Firms that glue, print or coat plastics, glass and metal need the surface clean and active just before the next step. Primers and solvents are slow and unwelcome in the shop. They want an atmospheric plasma surface treater: a bench generator and a separate gun, which a slide or robot carries past the work. It must run on factory air and an ordinary socket, with no process gas.

We expect to sell 500 a year, to small line builders and factories. It is mid-priced capital equipment: cost matters, but a line stop costs the buyer more. It works indoors at 5 to 40 °C, for whole shifts, and is moved between lines by hand.

The gun bolts to the customers' brackets, with M4 screws on 89 x 62 mm. Air arrives at a G1/4 thread, mains by a C13 cord. The line gives a stop contact, which must cut power to the gun, and a 24 V encoder signal.

The maker has turning, milling, sheet metal, electronics assembly, winding and a test bay. Its suppliers cast, forge, mould, extrude, grind, fire ceramics, coat and stock standard components.

| Need | Target or limit |
|---|---|
| Stripe treated in one pass | at least 50 mm, with the gun 5 to 15 mm from the work |
| Work speed | 1 to 8 m/min, without gaps |
| Power into the discharge | adjustable, 700 to 1,000 W at least |
| Mains | 220 V, 50 to 60 Hz, 10 A socket |
| Air | 0.4 to 0.8 MPa, at most 80 L/min |
| Bench unit, without cables | 400 wide, 700 deep, 500 mm high with gun parked on top |
| Mass, complete | at most 26 kg |
| Each lifting point | 250 N |
| Gun, without its line | 120 x 120 x 400 mm, 5 kg |
| Knock on the gun's tip | 200 N sideways |
| Reach, unit to gun | at least 1.5 m |
| Protection | IP20; earth bond at most 0.1 ohm |
| Service | 400 h between services; wear parts changed with the gun's lines connected |

# The design

**One jet for a 50 mm stripe**

The stripe, the air limit and the power limit belong together. Five fixed jets side by side could cover 50 mm, but each would get 16 L/min and 200 W, and parallel arcs don't share current unless each has its own ballast. I prefer one strong jet that sweeps a circle. At 8 m/min the work moves 133 mm/s. At 3,000 rpm that is 2.7 mm a turn, and at 2,000 rpm 4.0 mm, so a 4 mm outlet leaves no gap.

The outlet sits 25 mm off the axis and leans 35° outwards. At 5 mm from the work the circle is 2 x (25 + 5 tan 35°) = 57 mm across; at 15 mm it is 71 mm. The stripe therefore grows with distance, which the user must allow for. Drillings opposite the inclined passage balance the nozzle.

**Where the high voltage is made**

A transformer in the gun would avoid a high-voltage cable. But its two ferrite halves weigh 1.27 kg and its case is nearly 148 mm wide, against 120 mm for the whole gun. It goes in the cabinet, and a 30 kV cable runs through a 1.9 m conduit.

A mains-frequency transformer would be far too heavy for something carried by hand, so I rectify, boost to 380 V and switch at 20 kHz. With 34 primary turns on a 30 mm round leg (707 mm²), the flux density is 380 / (4 x 20,000 x 34 x 0.000707) = 0.20 T, which suits MnZn ferrite. The arc is 42 mm long. At 30 to 70 V/mm it needs 1.3 to 2.9 kV. The secondary has 408 turns, a ratio of 12, and the windings' stray inductance takes up the difference and limits the current. That inductance depends on the walls nearby, so it must be measured in the first cabinet.

To strike, the bridge sweeps down from 35 kHz and rings the unlit output up to 15 kV. The secondary is split into six sections, and everything is potted under vacuum in a moulded PBT case.

The stray field also settles the metal round the transformer. I estimate 8 to 21 W lost in aluminium walls and some ten times that in steel. Chassis and partition are therefore 5052 sheet, 2.5 and 2 mm thick.

**The gun**

A side motor with a belt is the usual way to turn a spindle. A 57 mm motor beside a housing for 42 mm bearings takes about 110 mm before covers and belt tensioner, and the belt would wear near a hot barrel. I use a frameless motor, 70 mm outside and 40 mm bore, directly on a hollow spindle. A fixed tube runs through the middle with air, conductor and insulation, so no wire crosses a turning joint.

Air enters the tube, flows round the copper conductor post inside a PTFE liner, and passes a swirl ring with four 0.8 mm holes. These 2.0 mm² are the throat: about 60 L/min at 0.25 MPa. The swirl holds the arc on the axis. An alumina sleeve overlaps the liner by 34 mm, while the arc's striking gap is about 11 mm, so it should strike where I want it. The electrode is CuCr1Zr, which keeps its strength hot; the arc lands on a stainless sleeve and nozzle, not on the aluminium barrel.

Between fixed tube and turning barrel a lip seal would rub beside the arc chamber. A graphite ring floats on the tube with 0.08 mm of play instead, and the little air that passes leaves through the rear housing.

The arc's current, up to 1,200 W / 1.3 kV = 0.9 A, must come back from a turning barrel. Two brushes on a bronze slip ring carry it, and ceramic balls keep it out of the bearings. A return lead takes it home. An earth lead runs in the same conduit, because the nozzle's face can be touched, and a summation ring in the cabinet chokes the share that would return by earth.

A 200 N knock at the nozzle's face acts 152 mm ahead of the front bearing. With bearings 76 mm apart, the front one takes 600 N and the rear 400 N, against a rating of 2.9 kN. The spindle's weakest section is the thread relief, 28.5 mm outside and 23 mm inside: 29,600 N mm / 1,309 mm³ = 23 MPa; even three times that at the groove's corners stays well under the 190 MPa at which 303 steel yields. Away from the foot, the knock pulls the front M5 screw with up to 780 N. Across the foot, it puts 200 x 214.5 / 44 = 975 N sideways on the joint at the front screw, which friction and the shallow saddle must hold.

Barrel and nozzle would turn in the open, and they coast after a stop. A fixed sleeve, turned from 6061 tube, therefore stands on the front cap and ends level with the nozzle's face, 2.5 mm clear of its rim. Slots 6 mm wide let air to the barrel's ribs, which lie 18 mm below the sleeve's surface, out of a fingertip's reach. Four M4 screws hold the sleeve to the bearing's retainer, and it slides off over the nozzle. A knock from the side lands on it first: that puts at most 200 x 139.5 / 64 = 436 N on one screw, and about 130 MPa in the sleeve's end ring, which yields at 240 MPa and gives less than 1 mm.

**A cabinet that opens on both sides**

A folded sheet case needs the least tooling and is the serious rival. But lifting by one handle would hang the whole unit from thin sheet, which then needs stiffeners. I choose four extruded posts and eight extruded rails, with panels standing in grooves. The handles pull on the top rails, these on the posts. Both sides stay open while the cabinet is wired. The price is three frame dies and moulds for caps, covers and feet.

A partition divides the inside: mains entry, contactor and power stage to the right, transformer, both low-voltage supplies and control board to the left. Side slots admit air; a hood makes the rear fan draw it through the heatsink. I estimate 60 m³/h, which carries 150 W with a rise of 150 / (0.0167 x 1.2 x 1,005) = 7.5 K.

Run button, line stop contact, the extraction's flow switch, lid switch and thermal switches lie in series with the contactor's coil. Any one cuts both arc and motor supply.

**Making it, 500 times a year**

Posts, rails, heatsink and gun foot have constant sections, so they are extruded, sawn and drilled; the rails' ends and the heatsink's seat are also milled. Panels, chassis and brackets are laser-cut, and folded where needed. Corner pieces come in fours and eights per unit, enough for moulds in ABS. The gun's rings are turned from 6061: bearing and spigot bores must be cut in one chucking anyway, so a casting would save little. Grooves, threads and seats stay free of coating for the earth bond.

I buy motor, bearings, brushes, power modules, supplies, driver, valve, regulator, flow switch, fan, panel controls, conduit and fasteners.

The transformer is wound and potted first. Chassis, front and rear are equipped and wired on the bench. The lower frame is screwed together, the chassis lowered in, and the end panels slid down. The gun is built from its motor housing outwards; its lines are drawn through the conduit before they get their cabinet ends. Side panels, upper rails, lid and caps close the cabinet.

**Check against the brief**

- Stripe: met by geometry, 57 to 71 mm; the surface effect is to be tested.
- Work speed: met at 3,000 rpm, with 2.7 mm a turn. At 2,000 rpm the 4.0 mm a turn only just equals the outlet, so the fastest work needs the higher speed.
- Power: designed for 600 to 1,200 W; to be tested.
- Mains: met, about 1,500 W / 220 V = 7 A.
- Air: about 60 L/min at 0.25 MPa; to be tested. A regulator that goes to 0.4 MPa would pass about 86 L/min, over the limit. I chose one that ends at 0.3 MPa, which gives 60 x 0.4 / 0.35 = 69 L/min, in absolute pressures; wound on to 0.35 MPa, it would still be 77. Filter and fittings take 1 MPa; valve and regulator must be ordered for an inlet of at least 0.8 MPa.
- Bench unit: met. It is 356 mm wide with the left handle folded out, about 600 deep from knob to air filter, and 412 high with the gun.
- Mass: estimated at 22 to 24 kg; to be weighed.
- Lifting point: met; the 9 mm handle rod sees 96 MPa and yields at 205, and the top rail's tongues see about 105 MPa at worst, across their screw holes, and yield at 170.
- Gun: met in size, 97 x 100 x 330 mm with its gland; I estimate 3 to 4 kg, to be weighed.
- Knock: met for spindle, bearings and sleeve by the figures above; the joint to the foot is to be tested sideways, once its screws' preload is worked out.
- Reach: met, 1.9 m.
- Connections: met as drawn, with M4 threads on 89 x 62 mm in the gun's foot, G1/4 in the air filter, once its push-in fitting for 8 mm tube is unscrewed, and a C14 inlet for the C13 cord. Stop contact and 24 V encoder each have a socket.
- Cost: not shown; parts, tools and labour have to be priced for 500 a year.
- IP20: met by the vents, at most 4 mm wide, and the gun sleeve's slots, 6 mm wide, against 12.5 mm allowed. It is not met at the nozzle's turning face, which a finger can touch; the line builder must guard it. Earth bond: to be tested on each unit.
- Service: access is met. Once the sleeve is off, nozzle, barrel and electrode unscrew from the front; the rear housing slides back over the conduit to bare the brushes. The 400 h are to be tested.
- Ambient: met at 40 °C for the heatsink only, by estimate, and to be tested. For transformer and gun, losses and temperatures must still be worked out. With eight fins at 10 mm pitch I estimate 0.3 K/W. If all 150 W went through such a heatsink, it would reach 85 °C in 40 °C air, which is where its switch opens. It therefore has twelve fins, 1.2 mm thick at 6.5 mm pitch, for a dearer profile. They raise the cooled outline from 882 to 1,236 mm and leave the air as much room, but lose some 5% by being thinner: 0.3 x 882 / 1,236 x 1.05 = 0.225 K/W, and 40 + 150 x 0.225 = 74 °C.

Some weak spots remain. The sleeve leaves the nozzle's turning face open, which the line builder must guard; the front bearing's temperature has to be measured with the sleeve on. Ozone needs extraction at the work. A flow switch for that duct is to come with each unit, for the line builder to wire in series with the line's stop contact; it isn't in the model yet and must be added. The plug for both comes without a link, so the arc stays off until they are wired, and whenever the extraction fails. The front bearing's inner ring may reach 115 °C, hence its large clearance and high-temperature grease.

design.py (build123d, millimetres) builds the pieces and their assembly, and ends with product, the parts list, where each made piece names the folder of its shop programs. Its other words: bodies: what moves as one, the first standing still; joins: how the copies of a body hold; joints: a tree, each at 0 in the pose drawn; holds_by: the pair that keeps a setting, or hand, or load; stops: copies that meet at the end of a range; order: each copy with the way it comes from, and how far; show: about six seconds of the product at work; carries: the load of its use; yearly: how many are made in a year; spec: the ratings, loads, sizes and flows of such a product; drives: what moves each axis; tools: tool points with their payload; harnesses: wires and cables with their ends, holds and runs, cut to length. Part 1 of 6:

FILE: design.py
"""Atmospheric plasma surface treater: a 1 kW generator cabinet, and a rotary gun that rests on its lid."""
import math
from functools import cache

from build123d import *


# ---- Ratings; kilovolts are peak values
MAINS_VOLTS, LINK_VOLTS, HERTZ, STRIKE_HERTZ, PRIMARY_AMPS = 220, 380, 20000, 35000, 11.5
STRIKE_KV, WATTS, RPM = 15, (600, 1200), (2000, 3000)
ARC_DROP = (30, 50, 70)  # volts rms for each mm of the burning arc: least, usual and most

# ---- Cabinet: x from its middle, y from its front face, z from the bench
WIDTH, DEPTH, HEIGHT, FOOT_H = 350, 500, 304, 9
TOP, MID_Y, MID_Z = FOOT_H + HEIGHT, DEPTH / 2, FOOT_H + HEIGHT / 2
FRAME, BEVEL = 15, 8.5  # posts and rails across; the chamfer along the cabinet's four long edges
RIM, BAND = 29, 28  # depth of the plain end frame and of the ribbed band behind it
POST_D, POST_L, BAND_Y = RIM + BAND, HEIGHT - 2 * FRAME, RIM + BAND / 2
FLUTES, FLUTE_PITCH, FLUTE_W, FLUTE_D = 4, 5.6, 1.6, 0.5
WALL = 2  # of the profiles
PLAY, GROOVE_D, GROOVE_PLAY, EDGE_PLAY = 0.2, 5, 0.3, 0.8  # the panels stand in grooves
END_T, SKIN_T = 2.5, 2  # front and rear panels; the other four
END_SET, SIDE_SET, CROSS_LIP = 3, 6, 9  # how far the panels lie back; the cross rail's face
RAIL_W, RAIL_LIP = 46, 1
RAIL_BOX, RAIL_FLANGE, CROSS_BOX = 20, 4, 23.3  # hollow parts of the rails, and the flange under the handle
LEDGE = RAIL_LIP + SKIN_T + GROOVE_PLAY
LEDGE_W, LID_STUD_X, LID_STUD_PITCH = 59, 52, 300  # the ledge under the panel is slotted for the lid's studs
LID_Z = TOP - RAIL_LIP - GROOVE_PLAY
CROSS_PORT, SIDE_PORT, PORT_TAP = (9.3, RIM / 2), (14.5, BAND_Y), 16  # M4 and M5 screw ports in the post
CROSS_TONGUE, SIDE_TONGUE = (11.5, 3.5), (22, 4)  # length and thickness
CAP_WALL, DRAFT, CORNER_R, ROOT_R = 2, 0.5, 0.6, 0.4
SHUT_OFF = 3.5  # degrees that an edge leans where the mould's parting steps along it
SOCKET_WALL, ARM_X, ARM_W, ARM_T, HOOK, HOOK_L, HOOK_RAMP = 1.1, 5.7, 4, 1.2, 0.7, 3.5, 35  # caps and covers snap on
COVER_BEVEL, PRY_SLOT = 6, (1.5, 14)
LEG_W, LEG_TIP, STAND_HOLE, STAND_D = 7, 1.5, (3.7, 3.2), 2.5
FLUTED_WALL, LEG_WALL, WEB_PITCH, FOOT_RIB, FOOT_SEAT, FOOT_SLEEVE = 2.5, 1.4, 9, 3, 2.5, 7
VENT, VENT_ROWS, VENT_PITCH, VENT_COLUMNS = (27, 3), 38, 6, (-146, -110, 110, 146)

# ---- Folding handles
HANDLE_X, HANDLE_SPAN, HANDLE_ROD, HANDLE_RISE, HANDLE_BEND = 149, 110, 9, 27.5, 12
HANDLE_TAIL, HANDLE_NOSE = 3.5, 2.5  # the rod past its pin, and its chamfer
BASE_D, BASE_H, BASE_SLOT, PIVOT_H, PIVOT_D = 16, 12.5, 9.4, 7.5, 2.5
BASE_STUD, BASE_RUN_OUT = 12, 2  # M5

# ---- Front panel: places as x, z
RUN_AT, BUZZER_AT, SELECTOR_AT = ((-126, 207 - 71 * k) for k in range(3))
GAUGE_AT, DISPLAY_AT, REGULATOR_AT, BREAKER_AT = (-23, 203), (-23, 90.5), (85, 200.5), (85, 90.5)
BUTTON_HOLE, GAUGE_CUT, DISPLAY_CUT, REGULATOR_HOLE = 22.4, 31, 68, 33.5  # 22 mm controls; IEC 61554 cut-out for 72 x 72
BEZEL, BEZEL_WINDOW, BEZEL_H, BEZEL_SLOPE = (46, 54.5), (36, 45.4), 3, 50  # DIN 43880 front, two modules
BEZEL_COLLAR, BEZEL_REACH, BEZEL_BARB, BARB_W = 1.3, 6, 0.8, 16
BREAKER_PROUD, BREAKER_D, LEVER_AT, LEVER_THROW = 1, 68, (-9, -8.5, -4), 70
RAIL_H, RAIL_SHORT, RAIL_LONG, RAIL_END = 7.5, 64, 120, 6  # IEC 60715 rail 35 x 7.5; its screws from the ends
BRACKET_W, BRACKET_H, BRACKET_EAR, BRACKET_STUDS, STUD_HOLE = 100, 50, 18, (120, 32), 6.5
BRACKET_D = BREAKER_D + RAIL_H - BREAKER_PROUD - END_T

# ---- Rear panel: places as x, z
FAN_AT, FAN_PITCH, GUARD_RADII, GUARD_SLOT, GUARD_SPOKE = (79, 85), 105, range(19, 56, 7), 4, 5
FAN_W, FAN_H, FAN_FLANGE = 120, 25, 4
INLET_AT, INLET_CUT, INLET_PITCH = (122, 195), (27.5, 32), 40  # IEC 60320 C14 with fuse
SOCKETS_AT, SOCKET_HOLE = ((-120, 255), (-85, 255)), 16.4
EARTH_AT, EARTH_BAR, EARTH_BOLT_PITCH, EARTH_WAYS, WAY_PITCH = (-23, 190), (114, 10, 8), 102, 10, 9
GLAND_AT, GLAND_THREAD, GLAND_SEAT, GLAND_H = (-90, 110), 25, 14, 30  # M25 x 1.5
RING_AT, RING, RING_WINDOW, RING_EARS, RING_PITCH, RING_LIFT = (-108, 118), (46, 18), 22, (11, 10), 56, 50  # the return ring
FILTER_AT, FILTER_OUT, FILTER_PITCH, FILTER_EAR, AIR_HOLE_AT = (65, 250), 42, 28, 28, (29.5, 250)

# ---- Chassis: places as x, y
STEEL_T, BEND_R = 2, 2
CHASSIS_W, CHASSIS_L, CHASSIS_LIP, CHASSIS_PITCH = 333, 380, 15, 165
CHASSIS_T, CHASSIS_BEND = 2.5, 2.5  # aluminium like the partition, as the transformer's stray field would heat steel
DECK = FOOT_H + FRAME + CHASSIS_T
SINK_AT, TRANSFORMER_AT, SUPPLY_48_AT, TERMINAL_RAIL_AT = (87, 330), (-80, 335), (-102, 165), (95, 145)
TONGUE_X, CHASSIS_EARTH = (-18, 153), (-8, 454)  # the rear lip stays flat as the air hood's floor
HOOD_GAP, HOOD_KNEE, HOOD_SLOPE, HOOD_EAR, HOOD_PITCH = 0.5, 66.5, 55, 14, 136
TONGUE_END = DEPTH - END_SET - END_T - FAN_H - HOOD_GAP
SUPPLY_48, SUPPLY_48_HOLES, SUPPLY_24, SUPPLY_24_HOLES = (129, 97, 7), (105, 77), (99, 82, 5), (74, 62)
SUPPLY_EAR, HEAD_HOLE = 12, 8  # the motor supply comes out upwards on its plate

# ---- Partition on x = 0: places as y, z
PARTITION_Y, PARTITION_L, PARTITION_H, PARTITION_FOOT, PARTITION_SCREWS = 277.5, 305, 272, 20, (12, 145)
CONTROL_AT, CONTROL_BOARD, CONTROL_HOLES, CONTROL_LIFT, BOARD_T = (200, 215), (140, 100), (130, 90), 10, 1.6
SUPPLY_24_AT, DRIVER_AT, DRIVER_PITCH, LID_SWITCH_AT, LID_SWITCH_PITCH = (185, 80), (365, 205), 88, (305, 290), 25.4
VALVE_AT, VALVE_HOLES, CHOKE_AT, LINE_FILTER_AT, LINE_FILTER_PITCH = (185, 215), (45.5, 13), (185, 130), (378, 260), 75
CHOKE, CHOKE_EYE, CHOKE_BASE, CHOKE_BOSS_H = (62, 32), 22, (70, 3), 22  # winding and insulating base, across and high
STAY_X, STAY_Z, STAY_W, STAY_TAB, STAY_DROP = 19, 297, 24, 20, 12
GROMMETS_AT, GROMMET_HOLE = ((335, 140), (294, 225)), 20
LOOM_TAB_AT, LOOM_TAB_W = (97, 219), 18  # a tab ahead of the control board takes the front loom's tie

# ---- What holds the wiring: its wall, its place there, and its turn. Unturned, the wires run upwards, and on the deck rearwards
CLIP_D, HOSE_CLIP_D, CLIP_W, CLIP_T, CLIP_ARM, CLIP_LIFT = 6, 8, 10, 1.2, 8, 30  # the arm reaches from the loop to the screw
BRIDGE_W, BRIDGE_SLOT = 7, (5, 2)  # two slots leave a bridge for a cable tie, so wide that the wires lie clear of their edges
MOUNT_BASE, MOUNT_SADDLE, MOUNT_TUNNEL = (19, 1.8), (9, 4.6), (4, 1.5)  # stick-on tie mounts: wide and high
EARTH_LANE, AIR_LANE, GUN_LANE, SIGNAL_LANE, MAINS_LANE, SOCKET_LANE, RISER_Y, COIL_Y, EDGE_Y = 121, 146, 168, 220, 286, 290, 246, 231, 421  # on the partition
LOOM_X, LOOM_Y, MOTOR_FEED_X, FRONT_LOOM_X, LOW_EARTHS_X, HIGH_EARTHS_Z = 27, (90, 200), -42, -90, -32, 226  # on deck, front and rear
CLIPS_AT = {"mains rear": ("right", (270, MAINS_LANE), 90), "mains top": ("right", (175, MAINS_LANE), 90), "mains front": ("right", (142, 188), 0),
            "air front": ("left", (136, AIR_LANE), -90), "air middle": ("left", (270, AIR_LANE), -90), "air rear": ("left", (402, AIR_LANE), -90)}
RAISED_CLIPS_AT = {"sockets front": ("left", (250, SOCKET_LANE), 90), "sockets rear": ("left", (385, SOCKET_LANE), 90)}  # on standoffs, to pass the lid switch
HOSE_CLIPS_AT = {"air supply": ("right", (285, 194), 90)}
BRIDGES_AT = {"terminals": ("deck", (86, LOOM_Y[1]), 90), "contactor": ("deck", (55, LOOM_Y[1]), 90), "rail rear": ("deck", (LOOM_X, 172), 0), "rail front": ("deck", (LOOM_X, 118), 0),
              "supply earth": ("deck", (70, LOOM_Y[0]), 90), "supplies": ("deck", (0, LOOM_Y[0]), 90), "motor supply": ("deck", (-50, 80), 90), "main earth": ("deck", (72, 212), 90),
              "48 V front": ("deck", (MOTOR_FEED_X, 140), 0), "48 V rear": ("deck", (MOTOR_FEED_X, 215), 0),
              "48 V low": ("left", (RISER_Y, 105), 0), "48 V high": ("left", (310, 205), 0), "tab": ("left", LOOM_TAB_AT, 90),
              "gun front": ("left", (300, GUN_LANE), 90), "gun rear": ("left", (412, GUN_LANE), 90), "motor": ("left", (EDGE_Y, 198), 0),
              "post front": ("left", (305, EARTH_LANE), 90), "earth front": ("right", (285, EARTH_LANE), 90), "earth rear": ("right", (390, EARTH_LANE), 90),
              "riser low": ("right", (RISER_Y, 80), 0), "riser high": ("right", (RISER_Y, 128), 0), "coil high": ("right", (COIL_Y, 145), 0),
              "sink switch": ("right", (EDGE_Y, 150), 0)}
MOUNTS_AT = {"signals front": ("right", (365, SIGNAL_LANE), 90), "air inlet": ("right", (375, 182), 90),
             "signals rear": ("right", (419, SIGNAL_LANE), 90), "post rear": ("left", (405, EARTH_LANE), 90),  # these lift their wires over the partition's edge
             "coil low": ("right", (COIL_Y, 90), 0), "coil front": ("right", (175, 72), 90), "contacts": ("right", (175, 50), 90),
             "front low": ("front", (FRONT_LOOM_X, 105), 0), "front high": ("front", (FRONT_LOOM_X, 175), 0), "hood": ("hood", (0, 50), 90), "fan lead": ("rear", (68, 175), 90),
             "left earth": ("rear", (-100, HIGH_EARTHS_Z), 90), "right earths": ("rear", (55, HIGH_EARTHS_Z), 90), "lid earth": ("rear", (105, HIGH_EARTHS_Z), 90),
             "floor high": ("rear", (LOW_EARTHS_X, 140), 0), "floor low": ("rear", (LOW_EARTHS_X, 75), 0)}

# ---- Power stage, about the heatsink's middle
SINK_W, SINK_L, SINK_H, SINK_BASE, SINK_WALL = 100, 200, 60, 10, 3
SINK_STOCK = 0.8  # milled off the modules' seat, which is then flat within 0.05 in 100 and Rz 10
SINK_FINS, FIN_PITCH, FIN_T, FIN_H, SINK_FOOT, SINK_HOLES = 12, 6.5, 1.2, 44, (11, 4), (112, 170)
MODULES_Y, MODULE_PITCH, MODULE_POLES, MODULE_H = (-40, 5, 50), 80, 23, 30  # boost stage and two bridge legs
RECTIFIER_Y, RECTIFIER_TURN, CUTOUT_Y, CUTOUT_PITCH = -78, -45, 83, 24
POLE_PLATE, GATE_X, GATE_TABS, GATE_HOLE, RECTIFIER_TABS, WIRE_HOLE = (12.6, 17), 42, (13, 8.5, -8.5, -13), 3.4, 18, 2
POWER_BOARD, POWER_HOLES, BOARD_CORNER, BOARD_HOLES = (130, 220), (80, 190), 3, {3: 3.2, 4: 4.3, 5: 5.6}

# ---- Connectors on the boards: x, y and turn
POWER_PLUGS = {"choke": (-55, -48, 90), "dump": (-55, -22, 90), "primary": (-55, 46, 90), "current": (-55, 102, 0), "gates": (54, 102, 0), "inrush": (-27, -105, 0)}
CONTROL_PLUGS = {
    "pressure": (63, 29, 90), "run": (63, 16, 90), "buzzer": (63, 4, 90), "selector": (63, -7, 90), "display": (63, -21, 90),
    "remote": (24, 43, 0), "encoder": (2, 43, 0), "lid": (-16, 43, 0), "motor": (-40, 43, 0),
    "valve": (-63, 32, 90), "fan": (-63, 21, 90), "contactor": (-63, 10, 90), "heatsink": (-63, -1, 90), "gates": (-63, -15, 90), "current": (-63, -29, 90),
    "supply": (50, -43, 180), "gun": (-8, -43, 0), "speed": (-20, -43, 0), "voltage": (-32, -43, 0), "transformer": (-42, -43, 0), "return": (-52, -43, 0),
}

# ---- Transformer, about the middle of its floor
CASE_IN, CASE_H, CASE_WALL, CASE_RIM, CASE_CORNER, CASE_EAR, CASE_HOLES = (144, 150), 84, 3, 1.8, 5, (120, 180), (100, 168)
SADDLE, SADDLE_PITCH, POTTING_H = (2.4, 20), (40, 110), 79
CORE_LEG, CORE_PITCH, CORE_WINDOW, CORE_YOKE, CORE_Z = 30, 70, 84, 26, 40
BOBBIN_D, BOBBIN_L, BOBBIN_BORE, BOBBIN_CHEEK = 62, 82.4, 31.2, 5.2  # with play for cores as sintered
PROTECTOR, PROTECTOR_Y, PROTECTOR_WIRE, PROTECTOR_PITCH = (4, 20, 8), -27, 1.4, 2.5  # a cut-out, taped to the secondary's earthed end and potted with it
PRIMARY, SECONDARY, SENSE = (36, 47), (38, 52), (38, 41)  # inside and outside
PRIMARY_TURNS, SECTION_TURNS, SENSE_TURNS = 34, 68, 1  # 1 to 12, for an arc of 1.3 to 2.9 kV rms, whose current their stray inductance limits
SECTIONS, SECTION_W, SECTION_PITCH, SENSE_W, CROSSOVER_W = 6, 8.5, 11.5, 3, 3
LITZ_D, TAIL_D, SENSE_LEAD_D, SENSE_LEAD_X = 3, 1, 2.5, 12  # the windings' ends in their sleeves
TERMINAL_D, TERMINAL_H, TERMINAL_PEG, TERMINAL_TAP = 8, 22, (3, 6), 10
BOOT_WALL, BOOT_REACH, BOOT_STRETCH = 3, 25, 0.3
LUG_T, LUG_MOUTH = 1, (15, 0, 2.4)  # ring terminals: the tongue, and where the wire leaves the barrel

# ---- Gun: stations along its axis, from the rear cap towards the nozzle
GUN_X, GUN_Y, GUN_AXIS_H = -4.5, 295, 55
GUN_R, EDGE = 45, 0.4
UNDERCUT_W, UNDERCUT_D, RELIEF = 2, 0.3, 1.5  # at shoulders; a thread's relief under its diameter, in pitches
PILOT_FIT, PRESS_FIT = 0.03, 0.04
S_REAR, S_SHIELD, S_MOTOR, S_CAP, S_RETAINER, S_NOSE = 10, 61, 77, 138, 153, 167
S_NOZZLE, S_FACE = 267, 299.5
TIE_R, TIE_ANGLE, REAR_TIE_ANGLE, TIE_SEAT, TIE_SUNK, CAP_SUNK = 42, 67.5, 22.5, 7, 7, 3.2
RETAINER_R, RETAINER_BORE, RETAINER_SCREW_R, RETAINER_ANGLE, RETAINER_SEAT, RETAINER_SUNK = 32, 39, 25, 54, 7.5, 4
BARREL_GUARD, GUARD_SEAT, GUARD_TAP, GUARD_ANGLE = (68, 72), (8, 0.5), 12, 9  # inside and outside; its four screws
S_GUARD_SLOTS, GUARD_WAY, GUARD_ROUND, GUARD_ROW = 226, (32, 6), 16, 38  # three rows of slots: middle, size, count and pitch
REAR_BORE, REAR_FLOOR, SPIGOT, FIT, TIE_TAP, BRUSH_NOTCH, TIE_RELIEF = 78, 6, 3, 0.05, 10, 16, (4, 28)
CAP_BORE, PILLAR_R = 72, 32  # the gland's plate stands on four pillars, inside the rear cap
STATOR_D, STATOR_L, STATOR_SHOULDER, S_STATOR, ROTOR_BORE, ROTOR_L = 70, 10, 68, 120, 40, 14
STATOR_BORE, STATOR_SLOTS, SLOT, COIL_ENDS, COIL_END_H, HALL_BOARD_T, ROTOR_POLES = 51, 18, (5.4, 5.6), (53.6, 66), 5, 1.2, 20
BEARING_BORE, BEARING_D, BEARING_W, S_REAR_BEARING, S_FRONT_BEARING, WAVE_H = 30, 42, 7, 68, 144, 2
S_SPINDLE, S_BARREL, S_PILOT, S_SPINDLE_END = 50, 158, 170, 180
SPINDLE_BORE, SPINDLE_D, SPINDLE_COLLAR, PILOT_D, NOSE_THREAD = 23, 34, (44, 12), 27, 30  # M30 x 1
S_LOCK, LOCK_HOLE, LOCK_DEPTH = 129, 6.2, 6  # a 6 mm pin through the housing holds the spindle by its collar
SLIP_D, SLIP_L, S_BRUSH, BRUSH, BRUSH_L = 32, 10, 54.5, (5, 11), 20.4
HOLDER_D, HOLDER_GAP, BRUSH_PLATE, BRUSH_CAP = 10, 1.5, 0.6, (12.5, 7, 1.5)  # M10 x 1; the cap across, high and thick
HOLDER_L = BRUSH_L - BRUSH_PLATE - HOLDER_GAP
HOLDER_THREAD_L, HOLDER_WAY, HOLDER_PILOT, CAP_RELIEF, CAP_SLOT = 5.5, 5.1, 5.2, 1.5, (1, 0.7)
S_MAGNETS, SPEED_MAGNETS, MAGNET, MAGNET_COLLAR, SENSOR_R, LEAD_HOLE, LEAD_R = 84, 3, (4, 2), 39.5, 27.5, 8, 29
SENSOR_LEAD, GUN_EARTH, RETURN_R, RETURN_ANGLE = (14, -28), (6, -30), 24.5, -22.5
GUN_CUTOUT, GUN_CUTOUT_AT, GUN_CUTOUT_EAR = (15, 7, 4), (-8, -27.5), (4, 0.5)  # on the front cap, beside the bearing
CUTOUT_LEAD, LEAD_GROOVE, LEAD_GROOVE_ANGLE = (28, -13), (10, 38.5), 310  # its leads pass the stator in a groove: wide, and from the axis
S_CARRIER, CARRIER_D, CARRIER_FLATS, CARRIER_BORE, CARRIER_END, CARRIER_SCREW_R = 44, 57, 49, 37, 5, 25
S_TUBE, S_TUBE_END, TUBE_D, TUBE_BORE, TUBE_FLANGE, FEED_SCREW_R = 31, 192, 22, 18, 40, 16
THROTTLE_D, THROTTLE_L, THROTTLE_PLAY, S_THROTTLE_END = 26, 8, 0.08, 188.5
BREATHER_D = 4  # the air that passes the throttle ring leaves straight down, with the brushes' dust
S_FEED_NECK, S_FEED, S_WELL, S_POST_SEAT, S_FEED_NOSE, FEED_NECK, FEED_NOSE = 17, 24, 25, 74, 84, 14, 11
S_AIR, AIR_FLAT, AIR_LEAN, AIR_ANGLE, AIR_NOTCH = 36, 15, 25, 150, (17, 10)  # the air port leans towards the gland
S_AIR_GROOVE, AIR_GROOVE, AIR_CROSS_HOLE = 39, (15, 6), 4
FEED_SEAL, POST_SEAL, SQUEEZED = (19, 1.5), (4.5, 1), 0.8  # O-rings, bore and cord
FEED_GLAND, NECK_BORE, WELL_D, KNURL_SEAT, POST_HOLE, SLEEVE_D, SLEEVE_L = 22.2, 10, 7.8, 7.5, 6.1, 10.6, 10
POST_ROD, POST_HEAD, POST_THREAD, POST_THREAD_L, S_POST_SEAL, S_POST_END = 6, (7.6, 6), 4, 13, 79, 213
POST_GLAND, PLUG_PIN, PLUG_BODY, POST_SOCKET, SOCKET_MOUTH = (POST_HOLE - 2 * SQUEEZED * POST_SEAL[1], 1.5), (3, 7), (5, 8), 8, 5.5
AIR_BORE, LINER_BORE, LINER_LAP, S_LINER_STEP, LINER_GROWTH = 12, 10, 14.6, 90, 2
S_SPRING, SPRING_D, SPRING_WIRE, SPRING_COILS, SPRING_FREE = 140, 17.8, 1.4, 3, 20  # 20 N as fitted
S_CERAMIC, S_LINER_END, S_SWIRL, S_STACK_NUT, S_TIP, S_CERAMIC_END = 152, 186, 198, 202, 225, 226
CERAMIC_D, CERAMIC_BORE, ELECTRODE_BASE, ELECTRODE_PIN = 19, 15, (7, 12), 3
CERAMIC_PLAY, ELECTRODE_TAP, ELECTRODE_HEXAGON = 1.5, 9, (6, 7.5)  # for an ISO 2725 socket: across flats, and where it begins
SWIRL_BORE, SWIRL_HOLES, SWIRL_D, SWIRL_R, SWIRL_ANGLE = 4.1, 4, 0.8, 4.6, 30  # the holes meter the air: 60 l/min at 2.5 bar
SWIRL_SPOT = (1.5, 0.6)  # a spot face square to each hole starts its drill: across and deep
S_ARC_SLEEVE, ARC_SLEEVE_D, ARC_SLEEVE_L = 214, 26, 42.5
BARREL_D, S_RIBS, RIBS, RIB_PITCH, RIB_GAP, RIB_DEPTH = 36, 176.5, 14, 5.5, 2.5, 2
NOZZLE_D, NOZZLE_RIM, NOZZLE_NECK, NOZZLE_ANGLE = 63, 4, 4, 46
NOZZLE_THREAD, NOZZLE_SPIGOT, NOZZLE_RELIEF, FUNNEL_D = 28, 10, 3, 20  # M28 x 1.5
CONE_D, CONE_FLOOR, CONE_DEPTH, CONE_PIT = 38, 10, 18.5, 1
TRACK_R, OUTLET_D = 25, 4
PASSAGE_D, PASSAGE_ANGLE, OUTLET_L = 8, 35, 8
BALANCE = ((10.5, 25, 5, 2), (5.5, 23.5, 4, 2.7))  # drillings opposite the passage: size, radius, count, depth
BALANCE_STEP = 45
S_SADDLE, SOLE, SOLE_T, SADDLE_ROOT, SADDLE_TOP, SADDLE_H = 107, (97, 74), 9, 80, 55, 14.5
RELIEF_W, RELIEF_R, SOLE_HOLES = 63, 60, (89, 62)
SADDLE_SCREWS, SADDLE_SEAT = 44, (10, 5.5)
GUN_Z = LID_Z + GUN_AXIS_H

# ---- Conduit, 1.9 m long
CONDUIT_D, CONDUIT_ROOT, CONDUIT_BORE, CONDUIT_PITCH = 25, 22, 20, 4.5
CONDUIT_POLES, CONDUIT_LEAD = [(160, 480, 340), (-175, 590, 415), (-135, 600, 155), (330, 605, 115)], 115
COIL_AT, COIL_R, COIL_PITCH, COIL_LEAD = (42, 705), 105, 28, 125
INSERT_D, INSERT_L, LINES_R, GLAND_MOUTH = 21, 8, 6.5, (22, 5)
# Each line in it: size, radius, and angle at the gun
LINES = {"high voltage": (6, 0, 0), "motor": (6, LINES_R, 75), "air": (6, LINES_R, AIR_ANGLE),
         "return": (3, LINES_R, 20), "earth": (3, LINES_R, 215), "sensor": (4, LINES_R, 270), "loop": (3.5, LINES_R, 325)}
LINES_TURNS = 6  # they are laid round the high-voltage cable, so that none is pulled however the conduit bends
S_STRIP, S_PAIRS = 3, 34  # in the gun: where the cables' jackets end, and where the plug pairs part
PAIRS_AT = {"motor": (0, LEAD_R), "sensor": (12, -29), "loop": (31, -11)}

# ---- Standard screws, by thread: head across and high, socket; nuts across flats and high
CAP_HEADS = {3: (5.5, 3, 2.5), 4: (7, 4, 3), 5: (8.5, 5, 4), 6: (10, 6, 5)}
PAN_HEADS = {3: (5.6, 2.4), 4: (8, 3.1), 5: (9.5, 3.7)}
NUTS = {3: (5.5, 2.4), 4: (7, 3.2), 5: (8, 4.7), 16: (18, 2), 22: (25, 3), 25: (30, 3.5)}
LOCK_NUTS = {3: 4, 4: 5, 5: 6.2}  # high, with the nylon ring
CLINCH_HOLE, CLINCH_BODY, CLINCH_SHANK = {3: 4.2, 4: 5.4}, {3: (6.3, 1.5), 4: (7.9, 2)}, 0.9
WASHERS, WASHER_T = {3: (3.2, 7), 4: (4.3, 9), 5: (5.3, 10), 6: (6.4, 12)}, {3: 0.5, 4: 0.8, 5: 1, 6: 1.6}
LOCK_D, LOCK_T = {3: 5.6, 4: 7, 5: 8.8, 6: 9.9}, {3: 1, 4: 1.2, 5: 1.6, 6: 1.6}  # DIN 7980 spring washers
CLEAR, PITCH = {3: 3.4, 4: 4.5, 5: 5.5}, {3: 0.5, 4: 0.7, 5: 0.8, 6: 1, 10: 1, 25: 1.5, 28: 1.5, 30: 1}
G14, G18 = 13.157, 9.728  # ISO 228 pipe threads

UP, DOWN = (Align.CENTER, Align.CENTER, Align.MIN), (Align.CENTER, Align.CENTER, Align.MAX)
X, Y, Z = Vector(1, 0, 0), Vector(0, 1, 0), Vector(0, 0, 1)
CUT, SIDES = Mode.SUBTRACT, (-1, 1)
DRILL_POINT = math.tan(math.radians(31)) / 2  # of 118 degrees: its length for each mm across


# ======== Sketches and patterns
def outline(points, plane=Plane.XZ, rounded=()):
    with BuildSketch(plane) as sketch:
        with BuildLine():
            Polyline(*points, close=True)
        make_face()
        for point in rounded:
            fillet(sketch.vertices().sort_by_distance(point)[0], CORNER_R)
    return sketch.sketch


def ring(inside, outside, start, end):
    """The section of a tube, to revolve about z."""
    return outline([(inside / 2, start), (outside / 2, start), (outside / 2, end), (inside / 2, end)])


def folded(points, thickness=STEEL_T, radius=BEND_R):
    """The section of bent sheet whose middle runs through the points."""
    with BuildSketch(Plane.XZ) as sketch:
        with BuildLine():
            FilletPolyline(*points, radius=radius + thickness / 2)
        trace(line_width=thickness)
    return sketch.sketch


def pair(pitch, at=(0, 0)):
    return [(at[0] + s * pitch / 2, at[1]) for s in SIDES]


def four(pitches, at=(0, 0)):
    return [(at[0] + s * pitches[0] / 2, at[1] + t * pitches[1] / 2) for s in SIDES for t in SIDES]


def circle_of(radius, count, start):
    return [(radius * math.cos(a), radius * math.sin(a)) for a in (math.radians(start + 360 * k / count) for k in range(count))]


def stand(origin, z_dir, x_dir=None):
    return Plane(origin, x_dir=x_dir, z_dir=z_dir).location


def drafted(size, at, height, angle=DRAFT, radius=0):
    """A block that narrows downwards from its top, whose middle is given."""
    with BuildPart() as block:
        with BuildSketch() as top:
            Rectangle(*size)
            if radius:
                fillet(top.vertices(), radius)
        extrude(amount=height, taper=angle)
    return stand(at, -Z, X) * block.part


def inside_corners(part):
    """The sharp ones, which a moulding has rounded."""
    normals = {}
    for face in part.faces():
        for edge in face.edges():
            normals.setdefault(edge, []).append(face.normal_at(edge @ 0.5))
    return [edge for edge, (a, *others) in normals.items() for b in others if a.get_angle(b) > 30 and part.is_inside(edge @ 0.5 + (a - b) * 0.02)]


def drill(points, d, start, end):
    """Holes along z in the piece that is being built."""
    with Locations(*[(x, y, (start + end) / 2) for x, y in points]):
        Cylinder(d / 2, abs(end - start), mode=CUT)


def turned(*points):
    """Revolves a section, given as diameter and z, into the piece that is being built. Its square outside corners are broken."""
    with BuildSketch() as section:
        add(outline([(d / 2, z) for d, z in points], Plane.XY))
        face, square = section.face(), []
        for vertex in section.vertices():
            at = Vector(vertex)
            a, b = (edge.center() - at for edge in section.edges() if edge.distance_to(vertex) < 1e-6)
            if at.X > 0 and abs(a.dot(b)) < 1e-6 and min(a.length, b.length) > EDGE and face.is_inside(at + (a.normalized() + b.normalized()) * FIT):
                square.append(vertex)
        chamfer(square, EDGE)
    revolve(Plane.XZ * section.sketch, Axis.Z)


def groove(root, mouth, start, width):
    """From one diameter to the other, in the piece that is being built."""
    revolve(ring(*sorted((root, mouth)), *sorted((start, start + width))), Axis.Z, mode=CUT)


def stepped(start, *steps):
    """The corners of a row of diameters, each given with its far end."""
    return [(d, z) for (d, end), begin in zip(steps, [start] + [end for _, end in steps]) for z in (begin, end)]


def threaded_end(d, start, tip):
    """The corners of an outside thread, chamfered to below its root."""
    depth = RELIEF * PITCH[d] / 2
    return [(d, start), (d, tip - math.copysign(depth, tip - start)), (d - 2 * depth, tip)]


TIES, REAR_TIES = circle_of(TIE_R, 4, TIE_ANGLE), circle_of(TIE_R, 4, REAR_TIE_ANGLE)
RETAINER_SCREWS, PILLARS = circle_of(RETAINER_SCREW_R, 4, RETAINER_ANGLE), circle_of(PILLAR_R, 4, 45)
CARRIER_SCREWS, FEED_SCREWS, RETURN_SCREW = circle_of(CARRIER_SCREW_R, 4, 45), circle_of(FEED_SCREW_R, 3, 90), circle_of(RETURN_R, 1, RETURN_ANGLE)
CHASSIS_SCREWS = [(s * (WIDTH / 2 - SIDE_PORT[0]), MID_Y + k * CHASSIS_PITCH) for s in SIDES for k in (-1, 0, 1)]
PARTITION_FEET = [(PARTITION_SCREWS[0], PARTITION_Y + k * PARTITION_SCREWS[1]) for k in (-1, 0, 1)]
TERMINAL_RAIL_SCREWS = pair(RAIL_LONG - 2 * RAIL_END, TERMINAL_RAIL_AT)
SUPPLY_48_SCREWS = four(SUPPLY_48_HOLES[::-1], SUPPLY_48_AT)
PLATE_SCREWS = [(x, y) for y, x in pair(SUPPLY_48[0] + SUPPLY_EAR, SUPPLY_48_AT[::-1])]
STAY_L, STAY_SCREWS = DEPTH - 2 * (END_SET + END_T), pair(2 * PARTITION_SCREWS[1], (PARTITION_Y, STAY_Z - STAY_DROP))
VALVE_SCREWS = pair(VALVE_HOLES[0], (VALVE_AT[0], VALVE_AT[1] + VALVE_HOLES[1]))
FILTER_SCREWS = pair(FILTER_PITCH, (FILTER_AT[0], FILTER_AT[1] + FILTER_EAR))
RING_SCREWS = [(x, z) for z, x in pair(RING_PITCH, RING_AT[::-1])]
HOOD_L = TONGUE_END - SINK_AT[1] - SINK_L / 2 - HOOD_GAP
HOOD_AT = (FAN_AT[0], TONGUE_END - HOOD_L / 2)
POLES = [(k * MODULE_POLES, y) for y in MODULES_Y for k in (-1, 0, 1)]
# The KBPC case has plus and minus on one diagonal, which lies along x, and the mains on the other
RECTIFIER_LEADS = pair(math.hypot(RECTIFIER_TABS, RECTIFIER_TABS), (0, RECTIFIER_Y))
MODULE_SCREWS = [p for y in MODULES_Y for p in pair(MODULE_PITCH, (0, y))]


# ======== Frame. Sections are drawn from the cabinet's outer corner: x and z run inwards
CROSS_L, SIDE_L = WIDTH - 2 * (FRAME - CROSS_TONGUE[0]), DEPTH - 2 * (POST_D - SIDE_TONGUE[0])  # over the tongues
CROSS_HOLES = [(CROSS_PORT[1], s * (WIDTH / 2 - CROSS_PORT[0])) for s in SIDES]
SIDE_HOLES = [(SIDE_PORT[0], s * (MID_Y - BAND_Y)) for s in SIDES]
HANDLE_HOLES = [(WIDTH / 2 - HANDLE_X, s * HANDLE_SPAN / 2) for s in SIDES]
LID_SLOTS = [(LID_STUD_X, s * LID_STUD_PITCH / 2) for s in SIDES]
CHASSIS_THREADS = [(SIDE_PORT[0], k * CHASSIS_PITCH) for k in (-1, 0, 1)]
CROSS_GROOVE, SIDE_GROOVE = ((back - GROOVE_PLAY / 2, back + panel + GROOVE_PLAY / 2) for back, panel in ((END_SET, END_T), (SIDE_SET, SKIN_T)))
TONGUE_EDGE = RIM / 2 - CROSS_GROOVE[1]  # of the cross rail, from its screw


def post_section():
    outer, inner, front, back = WALL + FLUTE_D / 2, FRAME - WALL, END_SET + END_T + WALL, POST_D - GROOVE_D - WALL
    with BuildSketch() as section:
        Rectangle(FRAME, POST_D, align=Align.MIN)
        fillet(section.vertices(), 0.5)
        Polygon((outer, WALL), (inner - GROOVE_D, WALL), (inner - GROOVE_D, front), (inner, front), (inner, back), (outer, back), align=None, mode=CUT)
        with Locations(CROSS_PORT):
            Circle(2 * WALL)
            Rectangle(inner - CROSS_PORT[0], 4 * WALL, align=(Align.MIN, Align.CENTER))
            Circle((4 - PITCH[4]) / 2, mode=CUT)
        with Locations(SIDE_PORT):
            Circle(2.5 + WALL)
            Circle((5 - PITCH[5]) / 2, mode=CUT)
        with Locations((FRAME, sum(CROSS_GROOVE) / 2)):
            Rectangle(2 * GROOVE_D, END_T + GROOVE_PLAY, mode=CUT)
        with Locations((sum(SIDE_GROOVE) / 2, POST_D)):
            Rectangle(SKIN_T + GROOVE_PLAY, 2 * GROOVE_D, mode=CUT)
        with Locations((0, BAND_Y)), GridLocations(0, FLUTE_PITCH, 1, FLUTES):
            Rectangle(2 * FLUTE_D, FLUTE_W, mode=CUT)
    return section.sketch


def make_post():
    with BuildPart() as post:
        extrude(post_section(), POST_L / 2, both=True)
        for end in SIDES:
            drill([CROSS_PORT], 4, end * POST_L / 2, end * (POST_L / 2 - PORT_TAP))
            drill([SIDE_PORT], 5, end * POST_L / 2, end * (POST_L / 2 - PORT_TAP))
    return post.part


def cross_section():
    near, far = CROSS_GROOVE
    with BuildSketch(Plane.XZ) as section:
        Polygon((0, 0), (RIM, 0), (RIM, LEDGE), (RIM + GROOVE_D, LEDGE), (RIM + GROOVE_D, LEDGE + WALL), (RIM - WALL, LEDGE + WALL),
                (RIM - WALL, WALL), (CROSS_BOX, WALL), (CROSS_BOX, FRAME), (far, FRAME), (far, CROSS_LIP - GROOVE_D),
                (near, CROSS_LIP - GROOVE_D), (near, CROSS_LIP), (0, CROSS_LIP), align=None)
        with Locations((far + WALL, WALL)):
            RectangleRounded(CROSS_BOX - far - 2 * WALL, FRAME - CROSS_TONGUE[1] - WALL, 1, align=Align.MIN, mode=CUT)
    return section.sketch


def make_cross_rail():
    far, floor = CROSS_GROOVE[1], FRAME - CROSS_TONGUE[1]
    with BuildPart() as rail:
        extrude(cross_section(), WIDTH / 2 - FRAME, both=True)
        with Locations(((far + CROSS_BOX) / 2, 0, floor)):  # the ends are milled down to tongues
            Box(CROSS_BOX - far, CROSS_L, CROSS_TONGUE[1], align=UP)
        drill(CROSS_HOLES, CLEAR[4], floor, FRAME)
    return rail.part


def side_section():
    (near, far), floor, root, roof = SIDE_GROOVE, FRAME - SIDE_TONGUE[1], RAIL_W - GROOVE_D, FRAME - GROOVE_D
    with BuildSketch(Plane.XZ) as section:
        Polygon((BEVEL, 0), (RAIL_W, 0), (RAIL_W, RAIL_LIP), (root, RAIL_LIP), (root, LEDGE), (LEDGE_W, LEDGE), (LEDGE_W, LEDGE + WALL),
                (root - WALL, LEDGE + WALL), (root - 2 * WALL, RAIL_FLANGE), (RAIL_BOX, RAIL_FLANGE), (RAIL_BOX, FRAME),
                (far, FRAME), (far, roof), (near, roof), (near, FRAME), (0, FRAME), (0, BEVEL), align=None)
        Polygon((BEVEL + 1, WALL), (RAIL_BOX - WALL, WALL), (RAIL_BOX - WALL, floor), (far + WALL, floor), (far + WALL, roof - WALL),
                (BEVEL + 1 + 2 * WALL - roof, roof - WALL), align=None, mode=CUT)
    return section.sketch


@cache
def side_rail():
    far, floor = SIDE_GROOVE[1], FRAME - SIDE_TONGUE[1]
    with BuildPart() as rail:
        extrude(side_section(), MID_Y - POST_D, both=True)
        with Locations(((far + RAIL_BOX) / 2, 0, floor)):  # the ends are milled down to tongues
            Box(RAIL_BOX - far, SIDE_L, SIDE_TONGUE[1], align=UP)
        drill(SIDE_HOLES, CLEAR[5], floor, FRAME)
    return rail.part


def make_top_rail():
    with BuildPart() as rail:
        add(side_rail())
        drill(HANDLE_HOLES, CLEAR[5], 0, RAIL_FLANGE)
        with BuildSketch(Plane.XY.offset(LEDGE)), Locations(*[(LEDGE_W, y) for _, y in LID_SLOTS]):
            SlotCenterToCenter(2 * (LEDGE_W - LID_STUD_X), STUD_HOLE)
        extrude(amount=WALL, mode=CUT)
    return rail.part


def make_bottom_rail():
    with BuildPart() as rail:
        add(side_rail())
        drill(CHASSIS_THREADS, 4, FRAME - SIDE_TONGUE[1], FRAME)
    return rail.part


def corner_block(size, bevel):
    """The drafted outside of a moulded corner piece, with its chamfer."""
    with BuildPart() as block:
        add(drafted(size, (size[0] / 2, 0, FRAME), FRAME))
        extrude(outline([(0, 0), (bevel, 0), (0, bevel)]), RIM, both=True, mode=CUT)
    return block.part


def corner_room(bevel=BEVEL, angle=2 * DRAFT):
    """The section of the hollow behind a corner piece's three faces."""
    knee, slope = bevel + CAP_WALL * math.tan(math.radians(22.5)), math.tan(math.radians(angle))
    lean = (FRAME - knee) * slope / (1 - slope)
    bends = [(CAP_WALL + lean, knee - lean), (knee, CAP_WALL)]
    return outline([*bends, (RAIL_W, CAP_WALL), (RAIL_W, FRAME), (CAP_WALL, FRAME)], rounded=bends)


def make_corner_cap():
    with BuildPart() as room:
        add(drafted((3 * FRAME, RIM - 2 * CAP_WALL), (0, 0, FRAME), FRAME))
        extrude(corner_room(), RIM, both=True, mode=Mode.INTERSECT)
        fillet([edge for edge in room.edges() if edge.center().Z < FRAME - 1 and edge.center().X < 1.4 * FRAME], CORNER_R)
        with Locations((CROSS_PORT[0], 0, 0)):
            add(head_socket(4, FRAME - CROSS_TONGUE[1] - PLAY), mode=CUT)
    with BuildPart() as cap:
        add(corner_block((FRAME, RIM), BEVEL))
        add(room.part, mode=CUT)
        add(snap_arms([stand((ARM_X, s * TONGUE_EDGE, 0), Z, Y * -s) for s in SIDES], PLAY, BEVEL))
        fillet(inside_corners(cap.part), ROOT_R)
    return cap.part

def head_socket(d, height):
    """A tube that centres a moulding on a screw's head."""
    radius = CAP_HEADS[d][0] / 2
    with BuildPart() as socket:
        revolve(outline([(radius, 0), (radius + SOCKET_WALL + 0.1, 0), (radius + SOCKET_WALL, height), (radius + PLAY, height)]), Axis.Z)
    return socket.part


def snap_arms(edges, gap, bevel):
    """Each passes an edge of a rail's tongue, and hooks under it in the post's hollow. Its ramp lets go when the piece is pulled or prised."""
    ramp, face, catch = math.tan(math.radians(HOOK_RAMP)), -PLAY, FRAME + PLAY
    crest, end = catch + HOOK * ramp, catch + HOOK_L
    with BuildPart() as arm:
        extrude(outline([(-gap, 1), (face, catch + face * ramp), (HOOK, crest), (HOOK, crest + HOOK), (face, end), (face + PLAY - ARM_T, end), (-gap - ARM_T, 1)]), ARM_W, both=True)
        with Locations(Rot(0, 180, 0)):
            add(drafted((RIM, ARM_W), (0, 0, 0), end), mode=Mode.INTERSECT)
    with BuildPart() as arms:
        with Locations(*edges):
            add(arm.part)
        extrude(outline([(0, 0), (bevel + 1, 0), (0, bevel + 1)]), RIM, both=True, mode=CUT)
    return arms.part


def flutes(side_view):
    """The post's flutes where they run on over a moulding, with their draft."""
    with BuildPart() as grooves:
        with GridLocations(0, FLUTE_PITCH, 1, FLUTES):
            add(drafted((2 * FRAME, FLUTE_W), (0, 0, FRAME), FRAME + FOOT_H, -DRAFT))
        extrude(outline(side_view), BAND, both=True, mode=Mode.INTERSECT)
    return grooves.part


def panel_rebate():
    """Thins a cover's or foot's tip to a lip like the rail's, which bears on the panel."""
    with BuildPart() as rebate:
        extrude(outline([(RAIL_W - 3 * GROOVE_D, LEDGE), (RAIL_W - GROOVE_D, RAIL_LIP), (RAIL_W, RAIL_LIP), (RAIL_W, LEDGE)]), BAND, both=True)
    return rebate.part


def make_screw_cover():
    sunk = FLUTE_D * math.sqrt(2)
    with BuildPart() as cover:
        add(corner_block((RAIL_W, BAND), COVER_BEVEL))
        extrude(corner_room(COVER_BEVEL, SHUT_OFF), BAND, both=True, mode=CUT)
        with Locations((SIDE_PORT[0], 0, CAP_WALL)):
            add(head_socket(5, FRAME - SIDE_TONGUE[1] - CAP_WALL))
        fillet(cover.edges(Select.LAST).filter_by(GeomType.CIRCLE).group_by(Axis.Z)[0], CORNER_R)
        add(flutes([(0, FRAME), (0, 0), (COVER_BEVEL + sunk, 0), (FLUTE_D + 0.1, COVER_BEVEL + sunk - FLUTE_D), (FLUTE_D, FRAME)]), mode=CUT)
        with Locations((SIDE_GROOVE[1], 0, 0)):
            Box(*PRY_SLOT, COVER_BEVEL, align=UP, mode=CUT)
        add(snap_arms([(SIDE_GROOVE[1], 0, 0)], PRY_SLOT[0] / 2, COVER_BEVEL))  # its hook lies under the slot
        fillet(inside_corners(cover.part), ROOT_R)
        add(panel_rebate(), mode=CUT)
    return cover.part


def foot_room():
    """Runs right through the leg, so that its wall stays even down to the tip. Two webs bear a push from the side."""
    lean, inner = math.tan(math.radians(DRAFT)), LEG_W - LEG_WALL
    section = [(FLUTED_WALL, FRAME), (FLUTED_WALL + lean * (FRAME + FOOT_H), -FOOT_H), (inner - PLAY, -FOOT_H), (inner, CAP_WALL), (RAIL_W, CAP_WALL), (RAIL_W, FRAME)]
    with BuildPart() as web:
        add(drafted((2 * LEG_W, LEG_WALL - 0.1), (0, 0, CAP_WALL - 1), 2 * FOOT_H, -DRAFT))
        fillet(web.edges().filter_by(Axis.X).group_by(Axis.Z)[-1], CORNER_R)
    with BuildPart() as room:
        add(drafted((4 * RAIL_W, BAND - 2 * LEG_WALL), (0, 0, FRAME), FRAME + FOOT_H))
        extrude(outline(section), BAND, both=True, mode=Mode.INTERSECT)
        fillet([edge for edge in room.edges() if abs(edge.center().Y) > 1 and edge.center().X < RAIL_W - 1 and 1 - FOOT_H < edge.center().Z < FRAME - 1], CORNER_R)
        with GridLocations(0, WEB_PITCH, 1, 2):
            add(web.part, mode=CUT)
    return room.part


def foot_opening():
    """Cuts the side walls down to a rib, so that the rails pass."""
    with BuildPart() as opening:
        bends = [(FLUTED_WALL + 1, BEVEL + 1), (FRAME - 1, FOOT_RIB)]
        lean = (FRAME - bends[0][1]) * math.tan(math.radians(SHUT_OFF))
        extrude(outline([(bends[0][0] - lean, FRAME), *bends, (RAIL_W, FOOT_RIB), (RAIL_W, FRAME)], rounded=bends), BAND, both=True)
    return opening.part


def screw_recess():
    head = CAP_HEADS[5][0]
    with BuildPart() as recess, Locations((SIDE_PORT[0], 0, 0)):
        Cone(head / 2 + 0.5, head / 2 + 0.3, FRAME - SIDE_TONGUE[1] - FOOT_SEAT, align=UP)
    return recess.part


def foot_block():
    """The drafted outside of a foot."""
    with BuildPart() as block:
        add(drafted((RAIL_W, BAND), (RAIL_W / 2, 0, FRAME), FRAME + FOOT_H))
        under = [(LEG_TIP, -FOOT_H), (RAIL_W, -FOOT_H), (RAIL_W, 0), (LEG_W + 0.1, 0), (LEG_W, LEG_W - LEG_TIP - FOOT_H)]
        extrude(outline(under, rounded=[under[3]]), BAND, both=True, mode=CUT)  # the leg and its slanted tip
    return block.part


def make_foot():
    seat, head = FRAME - SIDE_TONGUE[1], CAP_HEADS[5][0]
    with BuildPart() as foot:
        add(foot_block())
        add(foot_room(), mode=CUT)
        add(foot_opening(), mode=CUT)
        with Locations((SIDE_PORT[0], 0, 0)):  # boss for the frame screw
            Cone(head / 2 + 2.2, head / 2 + 2, seat, align=UP)
        add(screw_recess(), mode=CUT)
        drill([(SIDE_PORT[0], 0)], FOOT_SLEEVE, 0, seat)
        add(flutes([(0, FRAME), (0, -FOOT_H), (FLUTE_D + 0.22, -FOOT_H), (FLUTE_D, FRAME)]), mode=CUT)
        fillet(inside_corners(foot.part), ROOT_R)
        add(panel_rebate(), mode=CUT)
        with Locations(stand((STAND_HOLE[0], 0, STAND_HOLE[1]), Y)):  # for a tilt stand
            Cylinder(STAND_D / 2, BAND, mode=CUT)
    return foot.part


# ======== Panels: the outer face lies on z = 0
END_PANEL = (WIDTH - 2 * (FRAME - GROOVE_D) - EDGE_PLAY, HEIGHT - 2 * (CROSS_LIP - GROOVE_D) - EDGE_PLAY)
SIDE_PANEL = (DEPTH - 2 * (POST_D - GROOVE_D) - EDGE_PLAY, HEIGHT - 2 * (FRAME - GROOVE_D) - EDGE_PLAY)
PANEL_Z = MID_Z - EDGE_PLAY / 2  # upright panels stand on the floors of their grooves
BEZEL_CUT = tuple(v + 2 * BEZEL_COLLAR + 3 * PLAY for v in BEZEL_WINDOW)


def on_front(*places):
    return Locations(*[(x, z - PANEL_Z) for x, z in places])


def on_rear(*places):
    return Locations(*[(-x, z - PANEL_Z) for x, z in places])


def make_front_panel():
    with BuildPart() as panel:
        with BuildSketch():
            RectangleRounded(*END_PANEL, 1)
            with on_front(RUN_AT, BUZZER_AT, SELECTOR_AT):
                Circle(BUTTON_HOLE / 2, mode=CUT)
            with on_front(REGULATOR_AT):
                Circle(REGULATOR_HOLE / 2, mode=CUT)
            for place, size in ((GAUGE_AT, (GAUGE_CUT, GAUGE_CUT)), (DISPLAY_AT, (DISPLAY_CUT, DISPLAY_CUT)), (BREAKER_AT, BEZEL_CUT)):
                with on_front(place):
                    Rectangle(*size, mode=CUT)
        extrude(amount=-END_T)
    return panel.part


def make_rear_panel():
    with BuildSketch() as guard:
        for radius in reversed(GUARD_RADII):
            Circle(radius + GUARD_SLOT)
            Circle(radius, mode=CUT)
        with PolarLocations(0, 3, angular_range=180):
            Rectangle(2 * FAN_PITCH, GUARD_SPOKE, mode=CUT)
    with BuildPart() as panel:
        with BuildSketch():
            RectangleRounded(*END_PANEL, 1)
            with on_rear(FAN_AT):
                add(guard.sketch, mode=CUT)
            with on_rear(INLET_AT):
                RectangleRounded(*INLET_CUT, 2, mode=CUT)
            for places, d in ((four((FAN_PITCH, FAN_PITCH), FAN_AT) + FILTER_SCREWS + RING_SCREWS, CLEAR[4]), (pair(INLET_PITCH, INLET_AT), CLEAR[3]),
                              ([*SOCKETS_AT, AIR_HOLE_AT], SOCKET_HOLE), (pair(EARTH_BOLT_PITCH, EARTH_AT), CLEAR[5]), ([GLAND_AT], GLAND_THREAD + 0.4)):
                with on_rear(*places):
                    Circle(d / 2, mode=CUT)
        extrude(amount=-END_T)
    return panel.part


def make_side_panel():
    with BuildPart() as panel:
        with BuildSketch():
            RectangleRounded(*SIDE_PANEL, 1)
            with Locations(*[(x, 0) for x in VENT_COLUMNS]), GridLocations(0, VENT_PITCH, 1, VENT_ROWS):
                SlotOverall(*VENT, mode=CUT)
        extrude(amount=-SKIN_T)
    return panel.part


def make_cover_panel():
    """The lid's panel, and the same as the floor."""
    with BuildPart() as panel:
        with BuildSketch():
            RectangleRounded(WIDTH - 2 * (RAIL_W - GROOVE_D) - EDGE_PLAY, DEPTH - 2 * RIM - EDGE_PLAY, 1)
        extrude(amount=-SKIN_T)
    return panel.part


def make_breaker_bezel():
    collar = [v + 2 * BEZEL_COLLAR for v in BEZEL_WINDOW]
    with BuildPart() as bezel:
        with BuildSketch():
            RectangleRounded(*BEZEL, 1)
        extrude(amount=BEZEL_H, taper=3)
        add(drafted(collar, (0, 0, 0), BEZEL_REACH))
        for way, depth, slope in ((Z, BEZEL_H - BREAKER_PROUD, BEZEL_SLOPE), (-Z, BEZEL_REACH + BREAKER_PROUD, DRAFT)):
            mouth = [v + 2 * depth * math.tan(math.radians(slope)) for v in BEZEL_WINDOW]
            with Locations(stand((0, 0, BREAKER_PROUD), way, X)):  # the window narrows from both sides to the breaker's face
                add(drafted(mouth, (0, 0, depth), depth, slope), mode=CUT)
        for s in SIDES:  # barbs behind the panel
            root, crest, catch = s * (collar[0] / 2 - PLAY), s * (collar[0] / 2 + BEZEL_BARB), -END_T - GROOVE_PLAY
            extrude(outline([(root, catch), (crest, catch), (crest, catch - 0.6), (root, -BEZEL_REACH)]), BARB_W / 2, both=True)
        fillet([edge for edge in inside_corners(bezel.part) if abs(abs(edge.center().Y) - BARB_W / 2) > FIT], ROOT_R)
    return bezel.part


# ======== Handles
def make_handle_bow():
    """About the middle of its pivot line, which runs along y."""
    half = HANDLE_SPAN / 2
    with BuildPart() as bow:
        with BuildLine(Plane.YZ):
            FilletPolyline((-half, -HANDLE_TAIL), (-half, HANDLE_RISE), (half, HANDLE_RISE), (half, -HANDLE_TAIL), radius=HANDLE_BEND)
        with BuildSketch(Plane((0, -half, -HANDLE_TAIL))):
            Circle(HANDLE_ROD / 2)
        sweep()
        chamfer(bow.edges().group_by(Axis.Z)[0], HANDLE_NOSE)
        Cylinder(PIVOT_D / 2, 2 * HANDLE_SPAN, rotation=(90, 0, 0), mode=CUT)
    return bow.part


def make_handle_base():
    with BuildPart() as base:
        Cylinder(BASE_D / 2, BASE_H, align=UP)
        Cylinder(2.5, BASE_STUD, align=DOWN)
        chamfer(base.edges().group_by(Axis.Z)[0] + base.edges().group_by(Axis.Z)[-1], 0.5)
        with BuildSketch(Plane.XY.offset(PIVOT_H)) as slot, Locations((-BASE_D / 2, 0)):  # open to one side, so the bow stops upright
            SlotCenterToCenter(BASE_D, BASE_SLOT)
        extrude(amount=BASE_H, mode=CUT)
        revolve(split(slot.sketch, Plane.XZ, mode=Mode.PRIVATE), Axis((0, 0, PIVOT_H), X), 180, mode=CUT)
        with Locations(stand((0, 0, PIVOT_H), Y)):
            Cylinder(PIVOT_D / 2, BASE_D, mode=CUT)
    return base.part


# ======== Chassis and power stage
TONGUE_ROOT = MID_Y + CHASSIS_L / 2 - CHASSIS_BEND - 2 * CHASSIS_T
CHASSIS_NUTS = [*PARTITION_FEET, *TERMINAL_RAIL_SCREWS, *four(SINK_HOLES, SINK_AT), *four(CASE_HOLES, TRANSFORMER_AT), *pair(HOOD_PITCH, HOOD_AT), *PLATE_SCREWS, CHASSIS_EARTH]
CHASSIS_HOLES = [(CHASSIS_SCREWS, CLEAR[4]), (SUPPLY_48_SCREWS, HEAD_HOLE), (CHASSIS_NUTS, CLINCH_HOLE[4])]
# Each of the partition's clinch nuts sits on the far side from what it holds
CLIP_SCREWS = {side: [at for wall, at, _ in (CLIPS_AT | RAISED_CLIPS_AT | HOSE_CLIPS_AT).values() if wall == side] for side in ("left", "right")}
LEFT_NUTS = [*VALVE_SCREWS, *pair(LINE_FILTER_PITCH, LINE_FILTER_AT), CHOKE_AT, *STAY_SCREWS, *CLIP_SCREWS["right"]]
